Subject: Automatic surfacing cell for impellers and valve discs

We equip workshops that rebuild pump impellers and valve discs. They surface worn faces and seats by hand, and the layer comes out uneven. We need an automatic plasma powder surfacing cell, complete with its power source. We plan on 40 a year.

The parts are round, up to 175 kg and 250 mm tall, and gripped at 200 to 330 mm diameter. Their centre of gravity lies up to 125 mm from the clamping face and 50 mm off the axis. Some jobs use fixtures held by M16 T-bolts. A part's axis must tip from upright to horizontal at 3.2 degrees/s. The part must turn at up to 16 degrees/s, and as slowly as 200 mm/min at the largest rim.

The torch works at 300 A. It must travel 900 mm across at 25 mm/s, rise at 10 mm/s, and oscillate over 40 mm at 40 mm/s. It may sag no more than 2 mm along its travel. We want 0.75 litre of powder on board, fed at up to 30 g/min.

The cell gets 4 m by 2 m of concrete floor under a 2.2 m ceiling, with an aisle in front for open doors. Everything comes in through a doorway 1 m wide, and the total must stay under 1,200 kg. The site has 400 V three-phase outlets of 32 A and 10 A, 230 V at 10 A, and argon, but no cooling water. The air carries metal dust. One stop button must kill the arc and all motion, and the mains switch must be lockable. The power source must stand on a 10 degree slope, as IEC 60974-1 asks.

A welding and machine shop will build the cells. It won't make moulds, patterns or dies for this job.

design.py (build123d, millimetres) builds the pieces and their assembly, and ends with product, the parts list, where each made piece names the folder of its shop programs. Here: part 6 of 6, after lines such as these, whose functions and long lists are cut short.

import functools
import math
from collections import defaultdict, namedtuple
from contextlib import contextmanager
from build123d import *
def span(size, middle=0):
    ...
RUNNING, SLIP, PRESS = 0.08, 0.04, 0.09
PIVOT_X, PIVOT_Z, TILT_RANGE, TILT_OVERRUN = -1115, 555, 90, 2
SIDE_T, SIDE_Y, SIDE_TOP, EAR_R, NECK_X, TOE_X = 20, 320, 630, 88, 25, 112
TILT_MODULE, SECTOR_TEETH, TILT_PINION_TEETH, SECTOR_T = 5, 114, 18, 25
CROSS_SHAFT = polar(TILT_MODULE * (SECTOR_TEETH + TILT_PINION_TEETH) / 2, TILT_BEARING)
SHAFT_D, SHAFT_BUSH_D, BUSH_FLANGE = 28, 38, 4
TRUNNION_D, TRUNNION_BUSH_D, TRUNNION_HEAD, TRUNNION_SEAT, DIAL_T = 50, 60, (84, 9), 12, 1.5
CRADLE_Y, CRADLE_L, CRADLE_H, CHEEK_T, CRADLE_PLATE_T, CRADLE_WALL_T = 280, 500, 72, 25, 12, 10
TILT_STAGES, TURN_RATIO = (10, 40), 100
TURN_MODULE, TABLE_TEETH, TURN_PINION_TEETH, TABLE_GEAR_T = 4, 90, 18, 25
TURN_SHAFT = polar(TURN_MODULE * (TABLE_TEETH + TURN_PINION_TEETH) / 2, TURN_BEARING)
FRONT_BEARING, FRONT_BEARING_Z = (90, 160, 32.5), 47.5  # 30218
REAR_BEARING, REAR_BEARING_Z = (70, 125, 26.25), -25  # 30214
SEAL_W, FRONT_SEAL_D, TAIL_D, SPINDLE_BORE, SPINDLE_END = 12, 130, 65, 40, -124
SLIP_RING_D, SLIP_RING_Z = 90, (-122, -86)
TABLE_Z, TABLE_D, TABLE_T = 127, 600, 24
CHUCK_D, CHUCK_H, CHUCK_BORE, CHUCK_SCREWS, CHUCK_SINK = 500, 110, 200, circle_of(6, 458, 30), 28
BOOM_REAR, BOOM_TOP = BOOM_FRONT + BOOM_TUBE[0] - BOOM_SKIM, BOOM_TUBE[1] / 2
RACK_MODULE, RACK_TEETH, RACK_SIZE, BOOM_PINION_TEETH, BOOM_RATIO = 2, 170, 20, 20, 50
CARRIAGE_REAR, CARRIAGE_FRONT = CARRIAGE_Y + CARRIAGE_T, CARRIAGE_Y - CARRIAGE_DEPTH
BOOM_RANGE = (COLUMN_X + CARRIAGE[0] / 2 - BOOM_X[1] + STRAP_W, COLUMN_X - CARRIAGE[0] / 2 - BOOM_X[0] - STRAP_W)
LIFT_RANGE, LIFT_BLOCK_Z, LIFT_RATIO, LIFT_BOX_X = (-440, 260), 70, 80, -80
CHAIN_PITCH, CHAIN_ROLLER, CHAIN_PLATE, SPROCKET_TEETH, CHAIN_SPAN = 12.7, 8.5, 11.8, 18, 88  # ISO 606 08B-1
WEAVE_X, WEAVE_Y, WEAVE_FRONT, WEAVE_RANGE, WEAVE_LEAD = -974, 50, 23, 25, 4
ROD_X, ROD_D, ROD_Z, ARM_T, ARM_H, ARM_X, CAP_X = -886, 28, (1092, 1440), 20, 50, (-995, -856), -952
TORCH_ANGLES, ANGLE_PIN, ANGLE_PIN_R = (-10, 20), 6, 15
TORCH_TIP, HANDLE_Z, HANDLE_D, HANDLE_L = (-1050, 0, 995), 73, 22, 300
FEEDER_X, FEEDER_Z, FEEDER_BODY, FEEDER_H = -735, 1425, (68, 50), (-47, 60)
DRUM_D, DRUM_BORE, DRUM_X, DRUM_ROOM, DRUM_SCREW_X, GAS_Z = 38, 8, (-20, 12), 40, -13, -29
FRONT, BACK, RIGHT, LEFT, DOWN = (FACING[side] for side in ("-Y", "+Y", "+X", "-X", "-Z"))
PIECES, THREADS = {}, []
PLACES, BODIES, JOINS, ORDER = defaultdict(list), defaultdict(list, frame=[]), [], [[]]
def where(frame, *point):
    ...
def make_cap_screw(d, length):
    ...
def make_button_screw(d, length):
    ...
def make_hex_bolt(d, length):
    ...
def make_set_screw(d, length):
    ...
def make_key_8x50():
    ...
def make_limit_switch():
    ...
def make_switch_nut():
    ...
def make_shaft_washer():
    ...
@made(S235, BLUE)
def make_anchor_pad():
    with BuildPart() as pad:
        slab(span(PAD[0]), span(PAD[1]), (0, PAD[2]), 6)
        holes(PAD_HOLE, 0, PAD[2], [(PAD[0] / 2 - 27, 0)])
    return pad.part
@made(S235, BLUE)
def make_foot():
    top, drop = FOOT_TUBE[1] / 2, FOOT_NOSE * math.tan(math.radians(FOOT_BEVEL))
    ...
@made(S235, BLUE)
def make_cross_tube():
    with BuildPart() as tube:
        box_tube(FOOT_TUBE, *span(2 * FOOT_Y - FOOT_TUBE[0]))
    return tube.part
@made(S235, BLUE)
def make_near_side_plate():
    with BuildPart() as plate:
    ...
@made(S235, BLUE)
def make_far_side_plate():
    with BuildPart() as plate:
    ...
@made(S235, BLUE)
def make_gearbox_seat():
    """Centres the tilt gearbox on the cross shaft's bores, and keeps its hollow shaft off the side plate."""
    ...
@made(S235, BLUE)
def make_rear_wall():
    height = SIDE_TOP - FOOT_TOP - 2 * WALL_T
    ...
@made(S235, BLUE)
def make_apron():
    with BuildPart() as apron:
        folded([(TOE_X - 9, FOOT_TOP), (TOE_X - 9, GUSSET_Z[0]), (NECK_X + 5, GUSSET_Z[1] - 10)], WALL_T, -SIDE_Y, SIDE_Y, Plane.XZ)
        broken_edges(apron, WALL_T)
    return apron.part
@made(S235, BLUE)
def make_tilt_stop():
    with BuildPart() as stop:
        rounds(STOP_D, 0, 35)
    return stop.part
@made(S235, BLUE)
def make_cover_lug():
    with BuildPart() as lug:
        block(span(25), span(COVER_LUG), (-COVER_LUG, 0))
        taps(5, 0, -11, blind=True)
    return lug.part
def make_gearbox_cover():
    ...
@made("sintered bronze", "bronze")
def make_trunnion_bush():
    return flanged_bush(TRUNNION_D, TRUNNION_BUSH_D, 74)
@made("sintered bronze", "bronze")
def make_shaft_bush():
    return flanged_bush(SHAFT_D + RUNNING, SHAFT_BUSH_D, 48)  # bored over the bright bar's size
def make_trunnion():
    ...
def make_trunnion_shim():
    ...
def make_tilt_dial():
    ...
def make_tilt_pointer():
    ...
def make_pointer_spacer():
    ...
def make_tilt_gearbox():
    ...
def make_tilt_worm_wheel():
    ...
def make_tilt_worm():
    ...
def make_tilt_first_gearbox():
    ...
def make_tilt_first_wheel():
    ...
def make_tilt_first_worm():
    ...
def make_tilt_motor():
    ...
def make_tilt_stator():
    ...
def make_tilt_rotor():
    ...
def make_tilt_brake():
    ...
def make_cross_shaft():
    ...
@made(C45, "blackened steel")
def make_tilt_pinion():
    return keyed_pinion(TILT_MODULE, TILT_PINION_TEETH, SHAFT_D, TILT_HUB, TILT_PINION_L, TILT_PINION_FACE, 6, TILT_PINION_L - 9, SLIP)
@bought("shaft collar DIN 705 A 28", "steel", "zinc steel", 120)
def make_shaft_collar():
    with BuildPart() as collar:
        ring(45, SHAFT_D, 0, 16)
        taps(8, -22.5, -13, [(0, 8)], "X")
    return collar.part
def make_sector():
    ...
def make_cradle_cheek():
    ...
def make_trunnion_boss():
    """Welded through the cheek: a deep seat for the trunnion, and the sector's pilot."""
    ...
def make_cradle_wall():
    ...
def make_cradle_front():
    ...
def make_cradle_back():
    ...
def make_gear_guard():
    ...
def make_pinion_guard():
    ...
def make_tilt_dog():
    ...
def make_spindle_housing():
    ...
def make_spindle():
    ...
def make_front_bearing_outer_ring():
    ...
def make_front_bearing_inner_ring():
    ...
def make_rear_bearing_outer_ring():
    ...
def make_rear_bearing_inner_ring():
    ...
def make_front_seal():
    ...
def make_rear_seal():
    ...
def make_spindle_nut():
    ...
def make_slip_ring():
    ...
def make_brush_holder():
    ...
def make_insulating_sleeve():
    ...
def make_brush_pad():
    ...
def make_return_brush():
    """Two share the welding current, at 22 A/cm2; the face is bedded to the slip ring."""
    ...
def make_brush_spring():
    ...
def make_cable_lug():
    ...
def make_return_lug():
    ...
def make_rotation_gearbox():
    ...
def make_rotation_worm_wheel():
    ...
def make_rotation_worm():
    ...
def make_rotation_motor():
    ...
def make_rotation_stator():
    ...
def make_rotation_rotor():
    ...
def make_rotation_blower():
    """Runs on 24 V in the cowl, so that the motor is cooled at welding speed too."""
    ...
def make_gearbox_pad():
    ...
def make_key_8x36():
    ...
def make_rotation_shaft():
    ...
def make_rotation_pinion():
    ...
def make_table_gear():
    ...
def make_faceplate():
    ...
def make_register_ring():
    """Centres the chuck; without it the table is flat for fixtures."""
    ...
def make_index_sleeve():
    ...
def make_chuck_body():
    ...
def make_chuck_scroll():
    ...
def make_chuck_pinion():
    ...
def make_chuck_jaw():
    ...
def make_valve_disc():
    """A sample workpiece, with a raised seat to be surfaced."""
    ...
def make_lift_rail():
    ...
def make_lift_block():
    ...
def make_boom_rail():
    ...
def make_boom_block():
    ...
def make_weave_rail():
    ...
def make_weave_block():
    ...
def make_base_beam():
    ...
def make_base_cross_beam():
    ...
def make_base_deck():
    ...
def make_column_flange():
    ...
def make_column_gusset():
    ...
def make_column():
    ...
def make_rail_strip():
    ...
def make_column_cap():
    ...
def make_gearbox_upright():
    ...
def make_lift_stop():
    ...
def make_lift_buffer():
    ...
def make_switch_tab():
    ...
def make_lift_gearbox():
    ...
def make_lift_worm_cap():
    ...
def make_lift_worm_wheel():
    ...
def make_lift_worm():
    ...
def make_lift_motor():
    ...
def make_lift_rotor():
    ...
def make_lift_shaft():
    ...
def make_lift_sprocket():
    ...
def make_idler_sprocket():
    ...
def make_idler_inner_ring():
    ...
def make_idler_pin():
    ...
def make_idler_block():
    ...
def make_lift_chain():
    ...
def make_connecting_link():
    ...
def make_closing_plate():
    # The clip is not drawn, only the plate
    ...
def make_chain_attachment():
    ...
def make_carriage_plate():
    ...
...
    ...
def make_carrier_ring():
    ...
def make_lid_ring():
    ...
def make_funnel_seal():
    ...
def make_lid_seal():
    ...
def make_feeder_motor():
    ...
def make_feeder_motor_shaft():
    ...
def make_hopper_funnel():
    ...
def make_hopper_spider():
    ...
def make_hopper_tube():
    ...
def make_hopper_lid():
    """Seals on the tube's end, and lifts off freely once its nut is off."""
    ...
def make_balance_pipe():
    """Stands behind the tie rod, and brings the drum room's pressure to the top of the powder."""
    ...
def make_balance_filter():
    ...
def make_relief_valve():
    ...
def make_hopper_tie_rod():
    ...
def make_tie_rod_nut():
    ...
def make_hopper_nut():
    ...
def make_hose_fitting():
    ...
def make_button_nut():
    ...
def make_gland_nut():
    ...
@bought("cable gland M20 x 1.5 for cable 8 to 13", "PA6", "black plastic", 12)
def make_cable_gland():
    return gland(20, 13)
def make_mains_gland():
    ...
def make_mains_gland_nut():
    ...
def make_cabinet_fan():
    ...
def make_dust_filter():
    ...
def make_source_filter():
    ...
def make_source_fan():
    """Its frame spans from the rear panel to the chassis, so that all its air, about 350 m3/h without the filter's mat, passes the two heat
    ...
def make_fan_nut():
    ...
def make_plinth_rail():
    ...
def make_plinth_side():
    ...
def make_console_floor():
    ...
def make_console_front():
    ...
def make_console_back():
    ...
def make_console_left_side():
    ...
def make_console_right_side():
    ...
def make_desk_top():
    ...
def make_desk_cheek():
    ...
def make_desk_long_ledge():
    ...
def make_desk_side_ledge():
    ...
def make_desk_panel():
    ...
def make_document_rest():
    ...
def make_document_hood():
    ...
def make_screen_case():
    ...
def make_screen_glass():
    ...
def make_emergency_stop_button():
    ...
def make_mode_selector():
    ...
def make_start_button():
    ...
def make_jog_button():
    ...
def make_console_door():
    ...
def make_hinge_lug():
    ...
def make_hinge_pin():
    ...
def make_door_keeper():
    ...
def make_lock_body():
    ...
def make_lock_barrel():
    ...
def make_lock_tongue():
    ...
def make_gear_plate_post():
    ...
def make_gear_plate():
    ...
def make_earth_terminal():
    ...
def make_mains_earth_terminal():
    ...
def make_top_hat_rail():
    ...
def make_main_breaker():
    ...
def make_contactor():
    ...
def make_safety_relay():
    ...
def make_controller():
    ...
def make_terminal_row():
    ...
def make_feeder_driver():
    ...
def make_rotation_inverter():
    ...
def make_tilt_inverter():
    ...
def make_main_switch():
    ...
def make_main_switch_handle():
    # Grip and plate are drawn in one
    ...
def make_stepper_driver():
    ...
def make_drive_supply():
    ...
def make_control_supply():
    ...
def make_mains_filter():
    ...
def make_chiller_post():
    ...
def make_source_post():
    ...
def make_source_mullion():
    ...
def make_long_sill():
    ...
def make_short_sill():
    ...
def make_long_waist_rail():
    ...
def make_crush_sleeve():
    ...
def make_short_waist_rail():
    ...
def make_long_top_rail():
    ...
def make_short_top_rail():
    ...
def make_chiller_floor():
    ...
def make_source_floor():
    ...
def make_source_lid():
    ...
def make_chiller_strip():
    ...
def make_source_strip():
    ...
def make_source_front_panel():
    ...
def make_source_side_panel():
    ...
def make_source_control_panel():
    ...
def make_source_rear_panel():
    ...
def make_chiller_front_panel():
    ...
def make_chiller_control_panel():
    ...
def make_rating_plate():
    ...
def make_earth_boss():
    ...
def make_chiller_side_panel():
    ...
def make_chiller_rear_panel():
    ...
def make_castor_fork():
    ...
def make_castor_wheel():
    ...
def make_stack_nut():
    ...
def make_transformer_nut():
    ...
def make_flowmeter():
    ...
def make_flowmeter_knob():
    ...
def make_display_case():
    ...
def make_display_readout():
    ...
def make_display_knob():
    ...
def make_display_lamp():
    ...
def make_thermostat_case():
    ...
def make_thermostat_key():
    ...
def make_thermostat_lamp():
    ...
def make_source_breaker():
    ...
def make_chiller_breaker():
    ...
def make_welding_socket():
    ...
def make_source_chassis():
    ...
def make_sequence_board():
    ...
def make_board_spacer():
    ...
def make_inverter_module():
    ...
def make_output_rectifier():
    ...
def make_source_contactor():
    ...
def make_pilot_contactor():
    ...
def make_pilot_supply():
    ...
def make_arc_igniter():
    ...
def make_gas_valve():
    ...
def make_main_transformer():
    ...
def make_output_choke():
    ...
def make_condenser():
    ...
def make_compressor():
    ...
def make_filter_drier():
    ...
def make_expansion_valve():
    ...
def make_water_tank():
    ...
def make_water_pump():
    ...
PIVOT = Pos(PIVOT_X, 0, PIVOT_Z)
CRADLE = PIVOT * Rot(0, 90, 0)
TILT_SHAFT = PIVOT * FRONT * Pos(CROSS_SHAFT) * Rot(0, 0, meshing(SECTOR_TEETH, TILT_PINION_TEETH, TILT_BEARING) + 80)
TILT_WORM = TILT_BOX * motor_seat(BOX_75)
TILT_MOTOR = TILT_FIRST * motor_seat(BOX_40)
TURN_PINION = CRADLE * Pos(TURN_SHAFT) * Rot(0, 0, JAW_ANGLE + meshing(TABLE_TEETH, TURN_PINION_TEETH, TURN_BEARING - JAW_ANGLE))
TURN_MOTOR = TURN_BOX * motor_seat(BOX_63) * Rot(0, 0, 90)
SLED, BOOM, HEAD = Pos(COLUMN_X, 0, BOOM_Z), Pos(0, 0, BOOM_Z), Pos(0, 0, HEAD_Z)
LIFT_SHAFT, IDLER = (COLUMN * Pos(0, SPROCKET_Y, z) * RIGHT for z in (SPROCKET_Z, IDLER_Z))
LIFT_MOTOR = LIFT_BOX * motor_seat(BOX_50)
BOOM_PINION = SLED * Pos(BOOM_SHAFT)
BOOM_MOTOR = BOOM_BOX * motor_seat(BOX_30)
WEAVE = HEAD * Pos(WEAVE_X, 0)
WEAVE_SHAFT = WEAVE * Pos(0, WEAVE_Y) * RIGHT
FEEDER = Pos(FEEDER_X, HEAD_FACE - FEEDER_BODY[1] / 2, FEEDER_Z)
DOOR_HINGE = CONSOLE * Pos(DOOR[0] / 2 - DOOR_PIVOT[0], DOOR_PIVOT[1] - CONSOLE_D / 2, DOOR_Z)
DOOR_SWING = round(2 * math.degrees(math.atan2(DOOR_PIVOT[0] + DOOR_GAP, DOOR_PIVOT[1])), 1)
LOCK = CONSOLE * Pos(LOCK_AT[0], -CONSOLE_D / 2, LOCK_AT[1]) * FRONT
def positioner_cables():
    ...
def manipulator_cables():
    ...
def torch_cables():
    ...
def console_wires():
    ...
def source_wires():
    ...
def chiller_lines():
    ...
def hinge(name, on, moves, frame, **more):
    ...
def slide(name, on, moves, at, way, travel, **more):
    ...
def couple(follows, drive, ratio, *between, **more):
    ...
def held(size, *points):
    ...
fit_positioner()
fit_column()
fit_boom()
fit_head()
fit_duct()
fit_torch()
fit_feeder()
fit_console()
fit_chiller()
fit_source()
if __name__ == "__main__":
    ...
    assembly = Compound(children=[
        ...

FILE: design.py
        *[at * make_cross_shaft() for at in PLACES["Cross shaft"]],  # Cross shaft
        *[at * make_key_8x50() for at in PLACES["Key 8x50"]],  # Key 8x50
        *[at * make_tilt_gearbox() for at in PLACES["Tilt gearbox"]],  # Tilt gearbox
        *[at * make_tilt_worm_wheel() for at in PLACES["Tilt worm wheel"]],  # Tilt worm wheel
        *[at * make_tilt_worm() for at in PLACES["Tilt worm"]],  # Tilt worm
        *[at * make_tilt_first_gearbox() for at in PLACES["Tilt first gearbox"]],  # Tilt first gearbox
        *[at * make_tilt_first_wheel() for at in PLACES["Tilt first wheel"]],  # Tilt first wheel
        *[at * make_tilt_first_worm() for at in PLACES["Tilt first worm"]],  # Tilt first worm
        *[at * make_tilt_motor() for at in PLACES["Tilt motor"]],  # Tilt motor
        *[at * make_tilt_stator() for at in PLACES["Tilt stator"]],  # Tilt stator
        *[at * make_tilt_brake() for at in PLACES["Tilt brake"]],  # Tilt brake
        *[at * make_tilt_rotor() for at in PLACES["Tilt rotor"]],  # Tilt rotor
        *[at * make_shaft_washer() for at in PLACES["Shaft washer"]],  # Shaft washer
        *[at * make_gearbox_cover() for at in PLACES["Gearbox cover"]],  # Gearbox cover
        *[at * make_cradle_back() for at in PLACES["Cradle back"]],  # Cradle back
        *[at * make_cradle_cheek() for at in PLACES["Cradle cheek"]],  # Cradle cheek
        *[at * make_trunnion_boss() for at in PLACES["Trunnion boss"]],  # Trunnion boss
        *[at * make_cradle_wall() for at in PLACES["Cradle wall"]],  # Cradle wall
        *[at * make_cradle_front() for at in PLACES["Cradle front"]],  # Cradle front
        *[at * make_gear_guard() for at in PLACES["Gear guard"]],  # Gear guard
        *[at * make_pinion_guard() for at in PLACES["Pinion guard"]],  # Pinion guard
        *[at * make_spindle_housing() for at in PLACES["Spindle housing"]],  # Spindle housing
        *[at * make_front_bearing_outer_ring() for at in PLACES["Front bearing outer ring"]],  # Front bearing outer ring
        *[at * make_front_bearing_inner_ring() for at in PLACES["Front bearing inner ring"]],  # Front bearing inner ring
        *[at * make_front_seal() for at in PLACES["Front seal"]],  # Front seal
        *[at * make_spindle() for at in PLACES["Spindle"]],  # Spindle
        *[at * make_rear_bearing_outer_ring() for at in PLACES["Rear bearing outer ring"]],  # Rear bearing outer ring
        *[at * make_rear_bearing_inner_ring() for at in PLACES["Rear bearing inner ring"]],  # Rear bearing inner ring
        *[at * make_spindle_nut() for at in PLACES["Spindle nut"]],  # Spindle nut
        *[at * make_rear_seal() for at in PLACES["Rear seal"]],  # Rear seal
        *[at * make_slip_ring() for at in PLACES["Slip ring"]],  # Slip ring
        *[at * make_limit_switch() for at in PLACES["Limit switch"]],  # Limit switch
        *[at * make_switch_nut() for at in PLACES["Switch nut"]],  # Switch nut
        *[at * make_brush_holder() for at in PLACES["Brush holder"]],  # Brush holder
        *[at * make_brush_spring() for at in PLACES["Brush spring"]],  # Brush spring
        *[at * make_return_brush() for at in PLACES["Return brush"]],  # Return brush
        *[at * make_brush_pad() for at in PLACES["Brush pad"]],  # Brush pad
        *[at * make_insulating_sleeve() for at in PLACES["Insulating sleeve"]],  # Insulating sleeve
        *[at * make_return_lug() for at in PLACES["Return lug"]],  # Return lug
        *[at * make_cable_lug() for at in PLACES["Cable lug"]],  # Cable lug
        *[at * make_rotation_shaft() for at in PLACES["Rotation shaft"]],  # Rotation shaft
        *[at * make_key_8x36() for at in PLACES["Key 8x36"]],  # Key 8x36
        *[at * make_rotation_pinion() for at in PLACES["Rotation pinion"]],  # Rotation pinion
        *[at * make_rotation_gearbox() for at in PLACES["Rotation gearbox"]],  # Rotation gearbox
        *[at * make_rotation_worm_wheel() for at in PLACES["Rotation worm wheel"]],  # Rotation worm wheel
        *[at * make_rotation_worm() for at in PLACES["Rotation worm"]],  # Rotation worm
        *[at * make_rotation_motor() for at in PLACES["Rotation motor"]],  # Rotation motor
        *[at * make_rotation_stator() for at in PLACES["Rotation stator"]],  # Rotation stator
        *[at * make_rotation_rotor() for at in PLACES["Rotation rotor"]],  # Rotation rotor
        *[at * make_rotation_blower() for at in PLACES["Rotation blower"]],  # Rotation blower
        *[at * make_gearbox_pad() for at in PLACES["Gearbox pad"]],  # Gearbox pad
        *[at * make_sector() for at in PLACES["Sector"]],  # Sector
        *[at * make_tilt_dog() for at in PLACES["Tilt dog"]],  # Tilt dog
        *[at * make_trunnion_shim() for at in PLACES["Trunnion shim"]],  # Trunnion shim
        *[at * make_trunnion() for at in PLACES["Trunnion"]],  # Trunnion
        *[at * make_tilt_dial() for at in PLACES["Tilt dial"]],  # Tilt dial
        *[at * make_pointer_spacer() for at in PLACES["Pointer spacer"]],  # Pointer spacer
        *[at * make_tilt_pointer() for at in PLACES["Tilt pointer"]],  # Tilt pointer
        *[at * make_earth_terminal() for at in PLACES["Earth terminal"]],  # Earth terminal
        *[at * make_faceplate() for at in PLACES["Faceplate"]],  # Faceplate
        *[at * make_table_gear() for at in PLACES["Table gear"]],  # Table gear
        *[at * make_index_sleeve() for at in PLACES["Index sleeve"]],  # Index sleeve
        *[at * make_register_ring() for at in PLACES["Register ring"]],  # Register ring
        *[at * make_chuck_body() for at in PLACES["Chuck body"]],  # Chuck body
        *[at * make_chuck_scroll() for at in PLACES["Chuck scroll"]],  # Chuck scroll
        *[at * make_chuck_pinion() for at in PLACES["Chuck pinion"]],  # Chuck pinion
        *[at * make_chuck_jaw() for at in PLACES["Chuck jaw"]],  # Chuck jaw
        *[at * make_valve_disc() for at in PLACES["Valve disc"]],  # Valve disc
        *[at * make_base_beam() for at in PLACES["Base beam"]],  # Base beam
        *[at * make_base_cross_beam() for at in PLACES["Base cross beam"]],  # Base cross beam
        *[at * make_base_deck() for at in PLACES["Base deck"]],  # Base deck
        *[at * make_column_flange() for at in PLACES["Column flange"]],  # Column flange
        *[at * make_column() for at in PLACES["Column"]],  # Column
        *[at * make_column_gusset() for at in PLACES["Column gusset"]],  # Column gusset
        *[at * make_rail_strip() for at in PLACES["Rail strip"]],  # Rail strip
        *[at * make_column_cap() for at in PLACES["Column cap"]],  # Column cap
        *[at * make_gearbox_upright() for at in PLACES["Gearbox upright"]],  # Gearbox upright
        *[at * make_switch_tab() for at in PLACES["Switch tab"]],  # Switch tab
        *[at * make_lift_buffer() for at in PLACES["Lift buffer"]],  # Lift buffer
        *[at * make_cable_saddle() for at in PLACES["Cable saddle"]],  # Cable saddle
        *[at * make_tilt_cable_saddle() for at in PLACES["Tilt cable saddle"]],  # Tilt cable saddle
        *[at * make_lift_rail() for at in PLACES["Lift rail"]],  # Lift rail
        *[at * make_lift_gearbox() for at in PLACES["Lift gearbox"]],  # Lift gearbox
        *[at * make_lift_worm_cap() for at in PLACES["Lift worm cap"]],  # Lift worm cap
        *[at * make_lift_worm_wheel() for at in PLACES["Lift worm wheel"]],  # Lift worm wheel
        *[at * make_lift_worm() for at in PLACES["Lift worm"]],  # Lift worm
        *[at * make_lift_motor() for at in PLACES["Lift motor"]],  # Lift motor
        *[at * make_lift_rotor() for at in PLACES["Lift rotor"]],  # Lift rotor
        *[at * make_lift_shaft() for at in PLACES["Lift shaft"]],  # Lift shaft
        *[at * make_lift_sprocket() for at in PLACES["Lift sprocket"]],  # Lift sprocket
        *[at * make_idler_pin() for at in PLACES["Idler pin"]],  # Idler pin
        *[at * make_idler_inner_ring() for at in PLACES["Idler inner ring"]],  # Idler inner ring
        *[at * make_idler_sprocket() for at in PLACES["Idler sprocket"]],  # Idler sprocket
        *[at * make_idler_block() for at in PLACES["Idler block"]],  # Idler block
        *[at * make_boom() for at in PLACES["Boom"]],  # Boom
        *[at * make_boom_rack() for at in PLACES["Boom rack"]],  # Boom rack
        *[at * make_boom_rail() for at in PLACES["Boom rail"]],  # Boom rail
        *[at * make_boom_block() for at in PLACES["Boom block"]],  # Boom block
        *[at * make_carriage_plate() for at in PLACES["Carriage plate"]],  # Carriage plate
        *[at * make_chain_attachment() for at in PLACES["Chain attachment"]],  # Chain attachment
        *[at * make_carriage_side() for at in PLACES["Carriage side"]],  # Carriage side
        *[at * make_lift_block() for at in PLACES["Lift block"]],  # Lift block
        *[at * make_carriage_shelf() for at in PLACES["Carriage shelf"]],  # Carriage shelf
        *[at * make_boom_gearbox() for at in PLACES["Boom gearbox"]],  # Boom gearbox
        *[at * make_boom_worm_wheel() for at in PLACES["Boom worm wheel"]],  # Boom worm wheel
        *[at * make_boom_worm() for at in PLACES["Boom worm"]],  # Boom worm
        *[at * make_boom_motor() for at in PLACES["Boom motor"]],  # Boom motor
        *[at * make_boom_rotor() for at in PLACES["Boom rotor"]],  # Boom rotor
        *[at * make_boom_shaft() for at in PLACES["Boom shaft"]],  # Boom shaft
        *[at * make_key_5x28() for at in PLACES["Key 5x28"]],  # Key 5x28
        *[at * make_boom_pinion() for at in PLACES["Boom pinion"]],  # Boom pinion
        *[at * make_large_washer() for at in PLACES["Large washer"]],  # Large washer
        *[at * make_cover_post() for at in PLACES["Cover post"]],  # Cover post
        *[at * make_lift_stop() for at in PLACES["Lift stop"]],  # Lift stop
        *[at * make_lift_chain() for at in PLACES["Lift chain"]],  # Lift chain
        *[at * make_connecting_link() for at in PLACES["Connecting link"]],  # Connecting link
        *[at * make_closing_plate() for at in PLACES["Closing plate"]],  # Closing plate
        *[at * make_carriage_cover() for at in PLACES["Carriage cover"]],  # Carriage cover
        *[at * make_cover_lever() for at in PLACES["Cover lever"]],  # Cover lever
        *[at * make_carrier_bracket() for at in PLACES["Carrier bracket"]],  # Carrier bracket
        *[at * make_conduit_gland() for at in PLACES["Conduit gland"]],  # Conduit gland
        *[at * make_conduit_nut() for at in PLACES["Conduit nut"]],  # Conduit nut
        *[at * make_head_nut_plate() for at in PLACES["Head nut plate"]],  # Head nut plate
        *[at * make_head_plate() for at in PLACES["Head plate"]],  # Head plate
        *[at * make_weave_rail() for at in PLACES["Weave rail"]],  # Weave rail
        *[at * make_weave_block() for at in PLACES["Weave block"]],  # Weave block
        *[at * make_weave_slider() for at in PLACES["Weave slider"]],  # Weave slider
        *[at * make_angle_stop_pin() for at in PLACES["Angle stop pin"]],  # Angle stop pin
        *[at * make_weave_screw() for at in PLACES["Weave screw"]],  # Weave screw
        *[at * make_weave_nut() for at in PLACES["Weave nut"]],  # Weave nut
        *[at * make_bearing_608_inner_ring() for at in PLACES["Bearing 608 inner ring"]],  # Bearing 608 inner ring
        *[at * make_bearing_608_outer_ring() for at in PLACES["Bearing 608 outer ring"]],  # Bearing 608 outer ring
        *[at * make_weave_end_block() for at in PLACES["Weave end block"]],  # Weave end block
        *[at * make_bearing_6000_inner_ring() for at in PLACES["Bearing 6000 inner ring"]],  # Bearing 6000 inner ring
        *[at * make_bearing_6000_outer_ring() for at in PLACES["Bearing 6000 outer ring"]],  # Bearing 6000 outer ring
        *[at * make_weave_motor_block() for at in PLACES["Weave motor block"]],  # Weave motor block
        *[at * make_home_switch() for at in PLACES["Home switch"]],  # Home switch
        *[at * make_home_switch_nut() for at in PLACES["Home switch nut"]],  # Home switch nut
        *[at * make_weave_motor() for at in PLACES["Weave motor"]],  # Weave motor
        *[at * make_weave_rotor() for at in PLACES["Weave rotor"]],  # Weave rotor
        *[at * make_weave_coupling() for at in PLACES["Weave coupling"]],  # Weave coupling
        *[at * make_weave_cover() for at in PLACES["Weave cover"]],  # Weave cover
        *[at * make_hose_mast() for at in PLACES["Hose mast"]],  # Hose mast
        *[at * make_lead_duct() for at in PLACES["Lead duct"]],  # Lead duct
        *[at * make_front_strap() for at in PLACES["Front strap"]],  # Front strap
        *[at * make_rear_strap() for at in PLACES["Rear strap"]],  # Rear strap
        *[at * make_duct_grommet() for at in PLACES["Duct grommet"]],  # Duct grommet
        *[at * make_carrier_arm() for at in PLACES["Carrier arm"]],  # Carrier arm
        *[at * make_conduit_saddle() for at in PLACES["Conduit saddle"]],  # Conduit saddle
        *[at * make_clamp_arm() for at in PLACES["Clamp arm"]],  # Clamp arm
        *[at * make_angle_lever() for at in PLACES["Angle lever"]],  # Angle lever
        *[at * make_drop_rod() for at in PLACES["Drop rod"]],  # Drop rod
        *[at * make_torch_saddle() for at in PLACES["Torch saddle"]],  # Torch saddle
        *[at * make_torch_body() for at in PLACES["Torch body"]],  # Torch body
        *[at * make_torch_anode() for at in PLACES["Torch anode"]],  # Torch anode
        *[at * make_torch_nozzle() for at in PLACES["Torch nozzle"]],  # Torch nozzle
        *[at * make_torch_shield() for at in PLACES["Torch shield"]],  # Torch shield
        *[at * make_torch_insulator() for at in PLACES["Torch insulator"]],  # Torch insulator
        *[at * make_torch_collet_body() for at in PLACES["Torch collet body"]],  # Torch collet body
        *[at * make_torch_electrode() for at in PLACES["Torch electrode"]],  # Torch electrode
        *[at * make_torch_back_cap() for at in PLACES["Torch back cap"]],  # Torch back cap
        *[at * make_torch_cap() for at in PLACES["Torch cap"]],  # Torch cap
        *[at * make_clamp_cap() for at in PLACES["Clamp cap"]],  # Clamp cap
        *[at * make_rod_knob() for at in PLACES["Rod knob"]],  # Rod knob
        *[at * make_feeder_body() for at in PLACES["Feeder body"]],  # Feeder body
        *[at * make_feeder_motor() for at in PLACES["Feeder motor"]],  # Feeder motor
        *[at * make_feeder_motor_shaft() for at in PLACES["Feeder motor shaft"]],  # Feeder motor shaft
        *[at * make_feeder_plate() for at in PLACES["Feeder plate"]],  # Feeder plate
        *[at * make_seal_carrier() for at in PLACES["Seal carrier"]],  # Seal carrier
        *[at * make_carrier_ring() for at in PLACES["Carrier ring"]],  # Carrier ring
        *[at * make_drum_seal() for at in PLACES["Drum seal"]],  # Drum seal
        *[at * make_metering_drum() for at in PLACES["Metering drum"]],  # Metering drum
        *[at * make_hose_fitting() for at in PLACES["Hose fitting"]],  # Hose fitting
        *[at * make_relief_valve() for at in PLACES["Relief valve"]],  # Relief valve
        *[at * make_powder_spout() for at in PLACES["Powder spout"]],  # Powder spout
        *[at * make_funnel_seal() for at in PLACES["Funnel seal"]],  # Funnel seal
        *[at * make_hopper_funnel() for at in PLACES["Hopper funnel"]],  # Hopper funnel
        *[at * make_hopper_spider() for at in PLACES["Hopper spider"]],  # Hopper spider
        *[at * make_hopper_tie_rod() for at in PLACES["Hopper tie rod"]],  # Hopper tie rod
        *[at * make_tie_rod_nut() for at in PLACES["Tie rod nut"]],  # Tie rod nut
        *[at * make_balance_pipe() for at in PLACES["Balance pipe"]],  # Balance pipe
        *[at * make_balance_filter() for at in PLACES["Balance filter"]],  # Balance filter
        *[at * make_lid_ring() for at in PLACES["Lid ring"]],  # Lid ring
        *[at * make_hopper_tube() for at in PLACES["Hopper tube"]],  # Hopper tube
        *[at * make_hopper_lid() for at in PLACES["Hopper lid"]],  # Hopper lid
        *[at * make_lid_seal() for at in PLACES["Lid seal"]],  # Lid seal
        *[at * make_hopper_nut() for at in PLACES["Hopper nut"]],  # Hopper nut
        *[at * make_console_floor() for at in PLACES["Console floor"]],  # Console floor
        *[at * make_plinth_rail() for at in PLACES["Plinth rail"]],  # Plinth rail
        *[at * make_plinth_side() for at in PLACES["Plinth side"]],  # Plinth side
        *[at * make_console_front() for at in PLACES["Console front"]],  # Console front
        *[at * make_hinge_lug() for at in PLACES["Hinge lug"]],  # Hinge lug
        *[at * make_door_keeper() for at in PLACES["Door keeper"]],  # Door keeper
        *[at * make_console_back() for at in PLACES["Console back"]],  # Console back
        *[at * make_gear_plate_post() for at in PLACES["Gear plate post"]],  # Gear plate post
        *[at * make_console_left_side() for at in PLACES["Console left side"]],  # Console left side
        *[at * make_console_right_side() for at in PLACES["Console right side"]],  # Console right side
        *[at * make_desk_top() for at in PLACES["Desk top"]],  # Desk top
        *[at * make_desk_side_ledge() for at in PLACES["Desk side ledge"]],  # Desk side ledge
        *[at * make_desk_long_ledge() for at in PLACES["Desk long ledge"]],  # Desk long ledge
        *[at * make_desk_cheek() for at in PLACES["Desk cheek"]],  # Desk cheek
        *[at * make_cabinet_fan() for at in PLACES["Cabinet fan"]],  # Cabinet fan
        *[at * make_dust_filter() for at in PLACES["Dust filter"]],  # Dust filter
        *[at * make_fan_nut() for at in PLACES["Fan nut"]],  # Fan nut
        *[at * make_main_switch() for at in PLACES["Main switch"]],  # Main switch
        *[at * make_main_switch_handle() for at in PLACES["Main switch handle"]],  # Main switch handle
        *[at * make_gland_nut() for at in PLACES["Gland nut"]],  # Gland nut
        *[at * make_gear_plate() for at in PLACES["Gear plate"]],  # Gear plate
        *[at * make_top_hat_rail() for at in PLACES["Top hat rail"]],  # Top hat rail
        *[at * make_main_breaker() for at in PLACES["Main breaker"]],  # Main breaker
        *[at * make_contactor() for at in PLACES["Contactor"]],  # Contactor
        *[at * make_safety_relay() for at in PLACES["Safety relay"]],  # Safety relay
        *[at * make_controller() for at in PLACES["Controller"]],  # Controller
        *[at * make_terminal_row() for at in PLACES["Terminal row"]],  # Terminal row
        *[at * make_feeder_driver() for at in PLACES["Feeder driver"]],  # Feeder driver
        *[at * make_rotation_inverter() for at in PLACES["Rotation inverter"]],  # Rotation inverter
        *[at * make_tilt_inverter() for at in PLACES["Tilt inverter"]],  # Tilt inverter
        *[at * make_stepper_driver() for at in PLACES["Stepper driver"]],  # Stepper driver
        *[at * make_drive_supply() for at in PLACES["Drive supply"]],  # Drive supply
        *[at * make_control_supply() for at in PLACES["Control supply"]],  # Control supply
        *[at * make_mains_filter() for at in PLACES["Mains filter"]],  # Mains filter
        *[at * make_console_door() for at in PLACES["Console door"]],  # Console door
        *[at * make_lock_body() for at in PLACES["Lock body"]],  # Lock body
        *[at * make_lock_barrel() for at in PLACES["Lock barrel"]],  # Lock barrel
        *[at * make_button_nut() for at in PLACES["Button nut"]],  # Button nut
        *[at * make_hinge_pin() for at in PLACES["Hinge pin"]],  # Hinge pin
        *[at * make_lock_tongue() for at in PLACES["Lock tongue"]],  # Lock tongue
        *[at * make_desk_panel() for at in PLACES["Desk panel"]],  # Desk panel
        *[at * make_document_rest() for at in PLACES["Document rest"]],  # Document rest
        *[at * make_document_hood() for at in PLACES["Document hood"]],  # Document hood
        *[at * make_screen_case() for at in PLACES["Screen case"]],  # Screen case
        *[at * make_screen_glass() for at in PLACES["Screen glass"]],  # Screen glass
        *[at * make_emergency_stop_button() for at in PLACES["Emergency stop button"]],  # Emergency stop button
        *[at * make_mode_selector() for at in PLACES["Mode selector"]],  # Mode selector
        *[at * make_start_button() for at in PLACES["Start button"]],  # Start button
        *[at * make_jog_button() for at in PLACES["Jog button"]],  # Jog button
        *[at * make_chiller_floor() for at in PLACES["Chiller floor"]],  # Chiller floor
        *[at * make_chiller_post() for at in PLACES["Chiller post"]],  # Chiller post
        *[at * make_long_sill() for at in PLACES["Long sill"]],  # Long sill
        *[at * make_short_sill() for at in PLACES["Short sill"]],  # Short sill
        *[at * make_long_waist_rail() for at in PLACES["Long waist rail"]],  # Long waist rail
        *[at * make_short_waist_rail() for at in PLACES["Short waist rail"]],  # Short waist rail
        *[at * make_crush_sleeve() for at in PLACES["Crush sleeve"]],  # Crush sleeve
        *[at * make_chiller_strip() for at in PLACES["Chiller strip"]],  # Chiller strip
        *[at * make_castor_fork() for at in PLACES["Castor fork"]],  # Castor fork
        *[at * make_castor_wheel() for at in PLACES["Castor wheel"]],  # Castor wheel
        *[at * make_filter_drier() for at in PLACES["Filter drier"]],  # Filter drier
        *[at * make_condenser() for at in PLACES["Condenser"]],  # Condenser
        *[at * make_compressor() for at in PLACES["Compressor"]],  # Compressor
        *[at * make_water_tank() for at in PLACES["Water tank"]],  # Water tank
        *[at * make_water_pump() for at in PLACES["Water pump"]],  # Water pump
        *[at * make_expansion_valve() for at in PLACES["Expansion valve"]],  # Expansion valve
        *[at * make_chiller_front_panel() for at in PLACES["Chiller front panel"]],  # Chiller front panel
        *[at * make_earth_boss() for at in PLACES["Earth boss"]],  # Earth boss
        *[at * make_chiller_control_panel() for at in PLACES["Chiller control panel"]],  # Chiller control panel
        *[at * make_rating_plate() for at in PLACES["Rating plate"]],  # Rating plate
        *[at * make_thermostat_case() for at in PLACES["Thermostat case"]],  # Thermostat case
        *[at * make_thermostat_key() for at in PLACES["Thermostat key"]],  # Thermostat key
        *[at * make_thermostat_lamp() for at in PLACES["Thermostat lamp"]],  # Thermostat lamp
        *[at * make_chiller_rear_panel() for at in PLACES["Chiller rear panel"]],  # Chiller rear panel
        *[at * make_chiller_breaker() for at in PLACES["Chiller breaker"]],  # Chiller breaker
        *[at * make_source_floor() for at in PLACES["Source floor"]],  # Source floor
        *[at * make_source_post() for at in PLACES["Source post"]],  # Source post
        *[at * make_long_top_rail() for at in PLACES["Long top rail"]],  # Long top rail
        *[at * make_short_top_rail() for at in PLACES["Short top rail"]],  # Short top rail
        *[at * make_source_mullion() for at in PLACES["Source mullion"]],  # Source mullion
        *[at * make_source_chassis() for at in PLACES["Source chassis"]],  # Source chassis
        *[at * make_source_strip() for at in PLACES["Source strip"]],  # Source strip
        *[at * make_source_lid() for at in PLACES["Source lid"]],  # Source lid
        *[at * make_inverter_module() for at in PLACES["Inverter module"]],  # Inverter module
        *[at * make_output_rectifier() for at in PLACES["Output rectifier"]],  # Output rectifier
        *[at * make_pilot_supply() for at in PLACES["Pilot supply"]],  # Pilot supply
        *[at * make_source_contactor() for at in PLACES["Source contactor"]],  # Source contactor
        *[at * make_pilot_contactor() for at in PLACES["Pilot contactor"]],  # Pilot contactor
        *[at * make_arc_igniter() for at in PLACES["Arc igniter"]],  # Arc igniter
        *[at * make_gas_valve() for at in PLACES["Gas valve"]],  # Gas valve
        *[at * make_mains_earth_terminal() for at in PLACES["Mains earth terminal"]],  # Mains earth terminal
        *[at * make_board_spacer() for at in PLACES["Board spacer"]],  # Board spacer
        *[at * make_sequence_board() for at in PLACES["Sequence board"]],  # Sequence board
        *[at * make_main_transformer() for at in PLACES["Main transformer"]],  # Main transformer
        *[at * make_output_choke() for at in PLACES["Output choke"]],  # Output choke
        *[at * make_transformer_nut() for at in PLACES["Transformer nut"]],  # Transformer nut
        *[at * make_stack_nut() for at in PLACES["Stack nut"]],  # Stack nut
        *[at * make_source_front_panel() for at in PLACES["Source front panel"]],  # Source front panel
        *[at * make_source_control_panel() for at in PLACES["Source control panel"]],  # Source control panel
        *[at * make_flowmeter() for at in PLACES["Flowmeter"]],  # Flowmeter
        *[at * make_flowmeter_knob() for at in PLACES["Flowmeter knob"]],  # Flowmeter knob
        *[at * make_display_case() for at in PLACES["Display case"]],  # Display case
        *[at * make_display_readout() for at in PLACES["Display readout"]],  # Display readout
        *[at * make_display_knob() for at in PLACES["Display knob"]],  # Display knob
        *[at * make_display_lamp() for at in PLACES["Display lamp"]],  # Display lamp
        *[at * make_source_rear_panel() for at in PLACES["Source rear panel"]],  # Source rear panel
        *[at * make_source_fan() for at in PLACES["Source fan"]],  # Source fan
        *[at * make_source_filter() for at in PLACES["Source filter"]],  # Source filter
        *[at * make_mains_gland() for at in PLACES["Mains gland"]],  # Mains gland
        *[at * make_mains_gland_nut() for at in PLACES["Mains gland nut"]],  # Mains gland nut
        *[at * make_welding_socket() for at in PLACES["Welding socket"]],  # Welding socket
        *[at * make_source_breaker() for at in PLACES["Source breaker"]],  # Source breaker
        *[at * make_source_side_panel() for at in PLACES["Source side panel"]],  # Source side panel
        *[at * make_chiller_side_panel() for at in PLACES["Chiller side panel"]],  # Chiller side panel
        *[at * make_button_screw(3, 6) for at in PLACES["Button screw M3x6"]],  # Button screw M3x6
        *[at * make_button_screw(4, 8) for at in PLACES["Button screw M4x8"]],  # Button screw M4x8
        *[at * make_button_screw(4, 8) for at in PLACES["Button screw M4x8, thread lock"]],  # Button screw M4x8, thread lock
        *[at * make_button_screw(4, 20) for at in PLACES["Button screw M4x20"]],  # Button screw M4x20
        *[at * make_button_screw(5, 6) for at in PLACES["Button screw M5x6, thread lock"]],  # Button screw M5x6, thread lock
        *[at * make_button_screw(5, 10) for at in PLACES["Button screw M5x10, thread lock"]],  # Button screw M5x10, thread lock
        *[at * make_button_screw(8, 16) for at in PLACES["Button screw M8x16, thread lock"]],  # Button screw M8x16, thread lock
        *[at * make_cap_screw(3, 6) for at in PLACES["Cap screw M3x6"]],  # Cap screw M3x6
        *[at * make_cap_screw(3, 8) for at in PLACES["Cap screw M3x8, thread lock"]],  # Cap screw M3x8, thread lock
        *[at * make_cap_screw(3, 12) for at in PLACES["Cap screw M3x12"]],  # Cap screw M3x12
        *[at * make_cap_screw(4, 10) for at in PLACES["Cap screw M4x10"]],  # Cap screw M4x10
        *[at * make_cap_screw(4, 12) for at in PLACES["Cap screw M4x12"]],  # Cap screw M4x12
        *[at * make_cap_screw(4, 16) for at in PLACES["Cap screw M4x16"]],  # Cap screw M4x16
        *[at * make_cap_screw(4, 20) for at in PLACES["Cap screw M4x20"]],  # Cap screw M4x20
        *[at * make_cap_screw(4, 20) for at in PLACES["Cap screw M4x20, thread lock"]],  # Cap screw M4x20, thread lock
        *[at * make_cap_screw(4, 35) for at in PLACES["Cap screw M4x35"]],  # Cap screw M4x35
        *[at * make_cap_screw(5, 12) for at in PLACES["Cap screw M5x12"]],  # Cap screw M5x12
        *[at * make_cap_screw(5, 16) for at in PLACES["Cap screw M5x16"]],  # Cap screw M5x16
        *[at * make_cap_screw(5, 20) for at in PLACES["Cap screw M5x20"]],  # Cap screw M5x20
        *[at * make_cap_screw(5, 25) for at in PLACES["Cap screw M5x25"]],  # Cap screw M5x25
        *[at * make_cap_screw(5, 25) for at in PLACES["Cap screw M5x25, thread lock"]],  # Cap screw M5x25, thread lock
        *[at * make_cap_screw(5, 30) for at in PLACES["Cap screw M5x30"]],  # Cap screw M5x30
        *[at * make_cap_screw(5, 60) for at in PLACES["Cap screw M5x60"]],  # Cap screw M5x60
        *[at * make_cap_screw(6, 10) for at in PLACES["Cap screw M6x10, thread lock"]],  # Cap screw M6x10, thread lock
        *[at * make_cap_screw(6, 12) for at in PLACES["Cap screw M6x12"]],  # Cap screw M6x12
        *[at * make_cap_screw(6, 16) for at in PLACES["Cap screw M6x16"]],  # Cap screw M6x16
        *[at * make_cap_screw(6, 16) for at in PLACES["Cap screw M6x16, thread lock"]],  # Cap screw M6x16, thread lock
        *[at * make_cap_screw(6, 25) for at in PLACES["Cap screw M6x25"]],  # Cap screw M6x25
        *[at * make_cap_screw(6, 30) for at in PLACES["Cap screw M6x30"]],  # Cap screw M6x30
        *[at * make_cap_screw(6, 55) for at in PLACES["Cap screw M6x55, thread lock"]],  # Cap screw M6x55, thread lock
        *[at * make_cap_screw(8, 16) for at in PLACES["Cap screw M8x16"]],  # Cap screw M8x16

        *[at * make_cap_screw(8, 16) for at in PLACES["Cap screw M8x16, thread lock"]],  # Cap screw M8x16, thread lock
        *[at * make_cap_screw(8, 20) for at in PLACES["Cap screw M8x20"]],  # Cap screw M8x20
        *[at * make_cap_screw(8, 35) for at in PLACES["Cap screw M8x35"]],  # Cap screw M8x35
        *[at * make_cap_screw(8, 40) for at in PLACES["Cap screw M8x40"]],  # Cap screw M8x40
        *[at * make_cap_screw(8, 65) for at in PLACES["Cap screw M8x65"]],  # Cap screw M8x65
        *[at * make_cap_screw(8, 90) for at in PLACES["Cap screw M8x90"]],  # Cap screw M8x90
        *[at * make_cap_screw(10, 25) for at in PLACES["Cap screw M10x25"]],  # Cap screw M10x25
        *[at * make_cap_screw(10, 30) for at in PLACES["Cap screw M10x30"]],  # Cap screw M10x30
        *[at * make_cap_screw(10, 40) for at in PLACES["Cap screw M10x40"]],  # Cap screw M10x40
        *[at * make_cap_screw(12, 30) for at in PLACES["Cap screw M12x30"]],  # Cap screw M12x30
        *[at * make_cap_screw(12, 45) for at in PLACES["Cap screw M12x45"]],  # Cap screw M12x45
        *[at * make_cap_screw(12, 100) for at in PLACES["Cap screw M12x100, thread lock"]],  # Cap screw M12x100, thread lock
        *[at * make_cap_screw(16, 100) for at in PLACES["Cap screw M16x100"]],  # Cap screw M16x100
        *[at * make_hex_bolt(12, 35) for at in PLACES["Hex bolt M12x35"]],  # Hex bolt M12x35
        *[at * make_set_screw(4, 6) for at in PLACES["Set screw M4x6, thread lock"]],  # Set screw M4x6, thread lock
        *[at * make_set_screw(4, 8) for at in PLACES["Set screw M4x8, thread lock"]],  # Set screw M4x8, thread lock
        *[at * make_set_screw(5, 12) for at in PLACES["Set screw M5x12, thread lock"]],  # Set screw M5x12, thread lock
        *[at * make_set_screw(5, 20) for at in PLACES["Set screw M5x20, thread lock"]],  # Set screw M5x20, thread lock
        *[at * make_set_screw(6, 10) for at in PLACES["Set screw M6x10, thread lock"]],  # Set screw M6x10, thread lock
        *[at * make_set_screw(6, 12) for at in PLACES["Set screw M6x12, thread lock"]],  # Set screw M6x12, thread lock
        *[at * make_set_screw(8, 8) for at in PLACES["Set screw M8x8, thread lock"]],  # Set screw M8x8, thread lock
    ])

    product = {
        "name": "Impeller surfacing welding robot: column and boom with a two-axis positioner",
        "yearly": 40,

        "pieces": PIECES,
        "bodies": BODIES,
        "joins": JOINS,
        "order": ORDER[0],
        "joints": [  # torch and chuck share their room: only the controller's program keeps them apart
            hinge("tilt", "frame", "cradle", PIVOT * FRONT, range=[-TILT_OVERRUN, TILT_RANGE + TILT_OVERRUN]),  # stop to stop; the switches leave out the overrun
            hinge("rotation", "cradle", "table", CRADLE),
            hinge("tilt shaft", "frame", "tilt shaft", TILT_SHAFT),
            hinge("tilt worm", "frame", "tilt worm", TILT_WORM),
            hinge("tilt rotor", "frame", "tilt rotor", TILT_MOTOR),
            hinge("rotation shaft", "cradle", "rotation shaft", TURN_PINION),
            hinge("rotation rotor", "cradle", "rotation rotor", TURN_MOTOR),
            slide("lift", "frame", "carriage", where(SLED, 0, CARRIAGE_REAR, 0), "+Z", LIFT_RANGE, after={"boom": 400}),  # only the last 250 mm down need the boom drawn back
            slide("boom", "carriage", "boom", where(SLED, 0, BOOM_REAR, 0), "+X", BOOM_RANGE),
            slide("weave", "boom", "slider", where(WEAVE, 0, WEAVE_Y, 0), "+X", span(2 * WEAVE_RANGE)),
            hinge("torch angle", "slider", "torch", WEAVE * Pos(0, ARM_T / 2) * FRONT, range=TORCH_ANGLES, holds_by=["Angle lever-1", "Clamp arm-1"]),
            hinge("powder drum", "boom", "drum", FEEDER * RIGHT),
            hinge("lift shaft", "frame", "lift shaft", LIFT_SHAFT),
            hinge("lift rotor", "frame", "lift rotor", LIFT_MOTOR),
            hinge("idler", "frame", "idler", IDLER),
            hinge("boom shaft", "carriage", "boom shaft", BOOM_PINION),
            hinge("boom rotor", "carriage", "boom rotor", BOOM_MOTOR),
            hinge("weave screw", "boom", "weave screw", WEAVE_SHAFT),
            hinge("door", "frame", "door", DOOR_HINGE, range=[0, DOOR_SWING], after={"door lock": 90}),
            hinge("door lock", "door", "lock", LOCK, range=[0, 90], holds_by=["Lock barrel-1", "Lock body-1"]),
        ],
        "couples": [
            couple("tilt shaft", "tilt", -SECTOR_TEETH / TILT_PINION_TEETH, "Tilt pinion-1", "Sector-1"),
            couple("tilt worm", "tilt shaft", TILT_STAGES[1], "Tilt worm-1", "Tilt worm wheel-1", unit=True),
            couple("tilt rotor", "tilt worm", TILT_STAGES[0], "Tilt first worm-1", "Tilt first wheel-1", unit=True),
            couple("rotation shaft", "rotation", -TABLE_TEETH / TURN_PINION_TEETH, "Rotation pinion-1", "Table gear-1"),
            couple("rotation rotor", "rotation shaft", TURN_RATIO, "Rotation worm-1", "Rotation worm wheel-1", unit=True),
            couple("lift shaft", "lift", -360 / SPROCKET_TEETH / CHAIN_PITCH, "Lift sprocket-1", "Chain attachment-1", belt="Lift chain-1"),
            couple("idler", "lift shaft", 1, "Idler sprocket-1", "Lift sprocket-1", belt="Lift chain-1"),
            couple("lift rotor", "lift shaft", LIFT_RATIO, "Lift worm-1", "Lift worm wheel-1", unit=True),
            couple("boom shaft", "boom", -360 / (math.pi * RACK_MODULE * BOOM_PINION_TEETH), "Boom pinion-1", "Boom rack-1"),
            couple("boom rotor", "boom shaft", BOOM_RATIO, "Boom worm-1", "Boom worm wheel-1", unit=True),
            couple("weave screw", "weave", -360 / WEAVE_LEAD, "Weave screw-1", "Weave nut-1", unit=True),
        ],
        "stops": [
            {"joint": "tilt", "at": -TILT_OVERRUN, "between": ["Tilt dog-1", "Tilt stop-1"]},
            {"joint": "tilt", "at": TILT_RANGE + TILT_OVERRUN, "between": ["Tilt dog-2", "Tilt stop-2"]},
            {"joint": "lift", "at": LIFT_RANGE[0], "between": ["Carriage plate-1", "Lift buffer-2"]},
            {"joint": "lift", "at": LIFT_RANGE[1], "between": ["Carriage plate-1", "Lift buffer-1"]},
            {"joint": "boom", "at": BOOM_RANGE[0], "between": ["Rear strap-1", "Carriage side-2"]},
            {"joint": "boom", "at": BOOM_RANGE[1], "between": ["Front strap-1", "Carriage side-1"]},
            {"joint": "weave", "at": -WEAVE_RANGE, "between": ["Weave slider-1", "Weave end block-1"]},
            {"joint": "weave", "at": WEAVE_RANGE, "between": ["Cap screw M4x20, thread lock-1", "Weave motor block-1"]},
            *[{"joint": "torch angle", "at": angle, "between": ["Clamp arm-1", "Angle stop pin-1"]} for angle in TORCH_ANGLES],
            {"joint": "door", "at": 0, "between": ["Console door-1", "Door keeper-1"]},
            {"joint": "door", "at": DOOR_SWING, "between": ["Console door-1", "Console front-1"]},
        ],
        "drives": [
            {"joint": "tilt", "by": ["Tilt stator-1", "Tilt rotor-1"], "rated": 1200, "peak": 2100, "speed": 3.2, "brake": True},
            {"joint": "rotation", "by": ["Rotation stator-1", "Rotation rotor-1"], "rated": 540, "peak": 700, "speed": 16},
            {"joint": "lift", "by": ["Lift motor-1", "Lift rotor-1"], "rated": 1500, "peak": 2200, "speed": 10, "brake": True},
            {"joint": "boom", "by": ["Boom motor-1", "Boom rotor-1"], "rated": 500, "peak": 850, "speed": 25},
            {"joint": "weave", "by": ["Weave motor-1", "Weave rotor-1"], "rated": 100, "peak": 400, "speed": 40},
            {"joint": "powder drum", "by": ["Feeder motor-1", "Feeder motor shaft-1"], "rated": 1, "peak": 1.5, "speed": 180},
        ],
        "tools": [
            {"on": "Chuck body-1", "at": where(CRADLE, 0, 0, TABLE_Z + TABLE_T + CHUCK_H), "payload_kg": 175},  # 300 kg with the chuck
            {"on": "Torch nozzle-1", "at": TORCH_TIP, "payload_kg": 4},  # a full hopper and the filled lead
        ],
        "stands": False,
        "mounted": [copy for copy in BODIES["frame"] if copy.startswith(("Anchor pad", "Plinth", "Castor wheel"))],  # only the pads are anchored; console and stack stand free
        # Supply rails
        # 400 V 3N~ 10 A, console: mains cable, lockable main switch, main breaker, mains filter, two contactors in series; from there the drive supply and two
        #   vector inverters (2.3 A). One screened hybrid cable runs from the rotation inverter to its motor and encoder, and one from the tilt inverter to its motor,
        #   brake and encoder. The inverters feed and read the encoders, give the controller both angles, and limit the torque to each drive's peak. The control
        #   supply hangs on the filter.
        # 48 V 10 A, drive supply: three stepper drivers (8 A); one hybrid cable each to the lift motor with brake and encoder, the boom motor and the weave motor.
        # 24 V 6 A, control supply: controller, screen, buttons, fan, the rotation motor's blower, six limit switches, the table's index switch and the weave's home
        #   switch (terminal row; those of boom and weave in their motor cables), feeder driver (2 A) with the feeder motor, and the safety relay. By that the stop
        #   button drops both contactors, the inverters' safe torque off, the feeder and the source contactor; it resets only when their mirror contacts have closed.
        #   The link cable takes the coils of source and pilot contactor and the arc's enable to the source, and 24 V and four commands to the sequence board, which
        #   switches the gas valves and the igniter, and feeds the display.
        # 400 V 3~ 32 A, source: 4 x 6 mm2 lead, breaker, fan; source contactor, inverter module, transformer. Behind the source contactor the pilot contactor
        #   feeds the pilot supply, which lies between tungsten and nozzle.
        # 70 V 300 A DC, welding: both ends of the secondary to the output rectifier; its minus by the choke to the torch socket and the tungsten; back by work,
        #   slip ring, two brushes, return cable and work socket to its plus.
        # 230 V 10 A, chiller: breaker and thermostat panel to compressor, condenser fan and pump; the panel's flow alarm blocks the inverter module and drops the
        #   pilot contactor. The refrigerant runs through compressor, condenser, filter drier, expansion valve and the tank's coil.
        # Every panel of the stack, the positioner, the column, the carriage and the boom with its duct have an earth wire.
        # Argon goes by three valves and flowmeters into the torch lead. That lead is a sleeve round two conductors, three gas hoses and two water hoses, and
        # the other cables too are drawn as one line whatever their cores
        "cables": positioner_cables() + manipulator_cables() + torch_cables() + console_wires() + source_wires() + chiller_lines(),
        "show": [
            {"move": {"tilt": TILT_RANGE, "lift": 120, "boom": 150}, "seconds": 2},
            {"move": {"lift": -75, "boom": 90}, "seconds": 1},
            *[{"move": {"rotation": 60 * k, "powder drum": 120 * k, "weave": 20 * (-1) ** k, "boom": 90 - 6 * k}, "seconds": 0.5, "steady": True} for k in range(1, 7)],
            {"move": {"lift": 150, "boom": 250, "weave": 0, "tilt": 45}, "seconds": 1.5},
        ],
        "tolerances": {  # about the drawn sizes, which already hold each fit's interference
            **{plate: held("H7", (0, 0, SIDE_T / 2), (*CROSS_SHAFT, SIDE_T / 2)) for plate in ("Near side plate", "Far side plate")},
            **{bush: held("h6", ((d + PRESS) / 2, 0, -SIDE_T / 2)) for bush, d in (("Trunnion bush", TRUNNION_BUSH_D), ("Shaft bush", SHAFT_BUSH_D))},
            "Cradle front": held("H7", (*TURN_SHAFT, CRADLE_PLATE_T / 2)),
            "Spindle housing": held("JS7", (0, 0, FRONT_BEARING_Z + 10), (0, 0, REAR_BEARING_Z - 10)),
            "Spindle": held("js6", (FRONT_BEARING[0] / 2, 0, FRONT_BEARING_Z + 10), (REAR_BEARING[0] / 2, 0, REAR_BEARING_Z - 10), (TAIL_D / 2, 0, SLIP_RING_Z[1])),
            "Slip ring": held("H6", (0, 0, 10)),
        },
        "spec": {"grams": 940000, "volts": 400, "watts": 14000,
                 "flows": [{"of": "argon", "bar": 0.2, "in": where(FEEDER, FEEDER_BODY[0] / 2 + 13, 0, GAS_Z), "out": where(FEEDER, 0, 0, FEEDER_H[0] - 13), "bore": 3}]},
    }
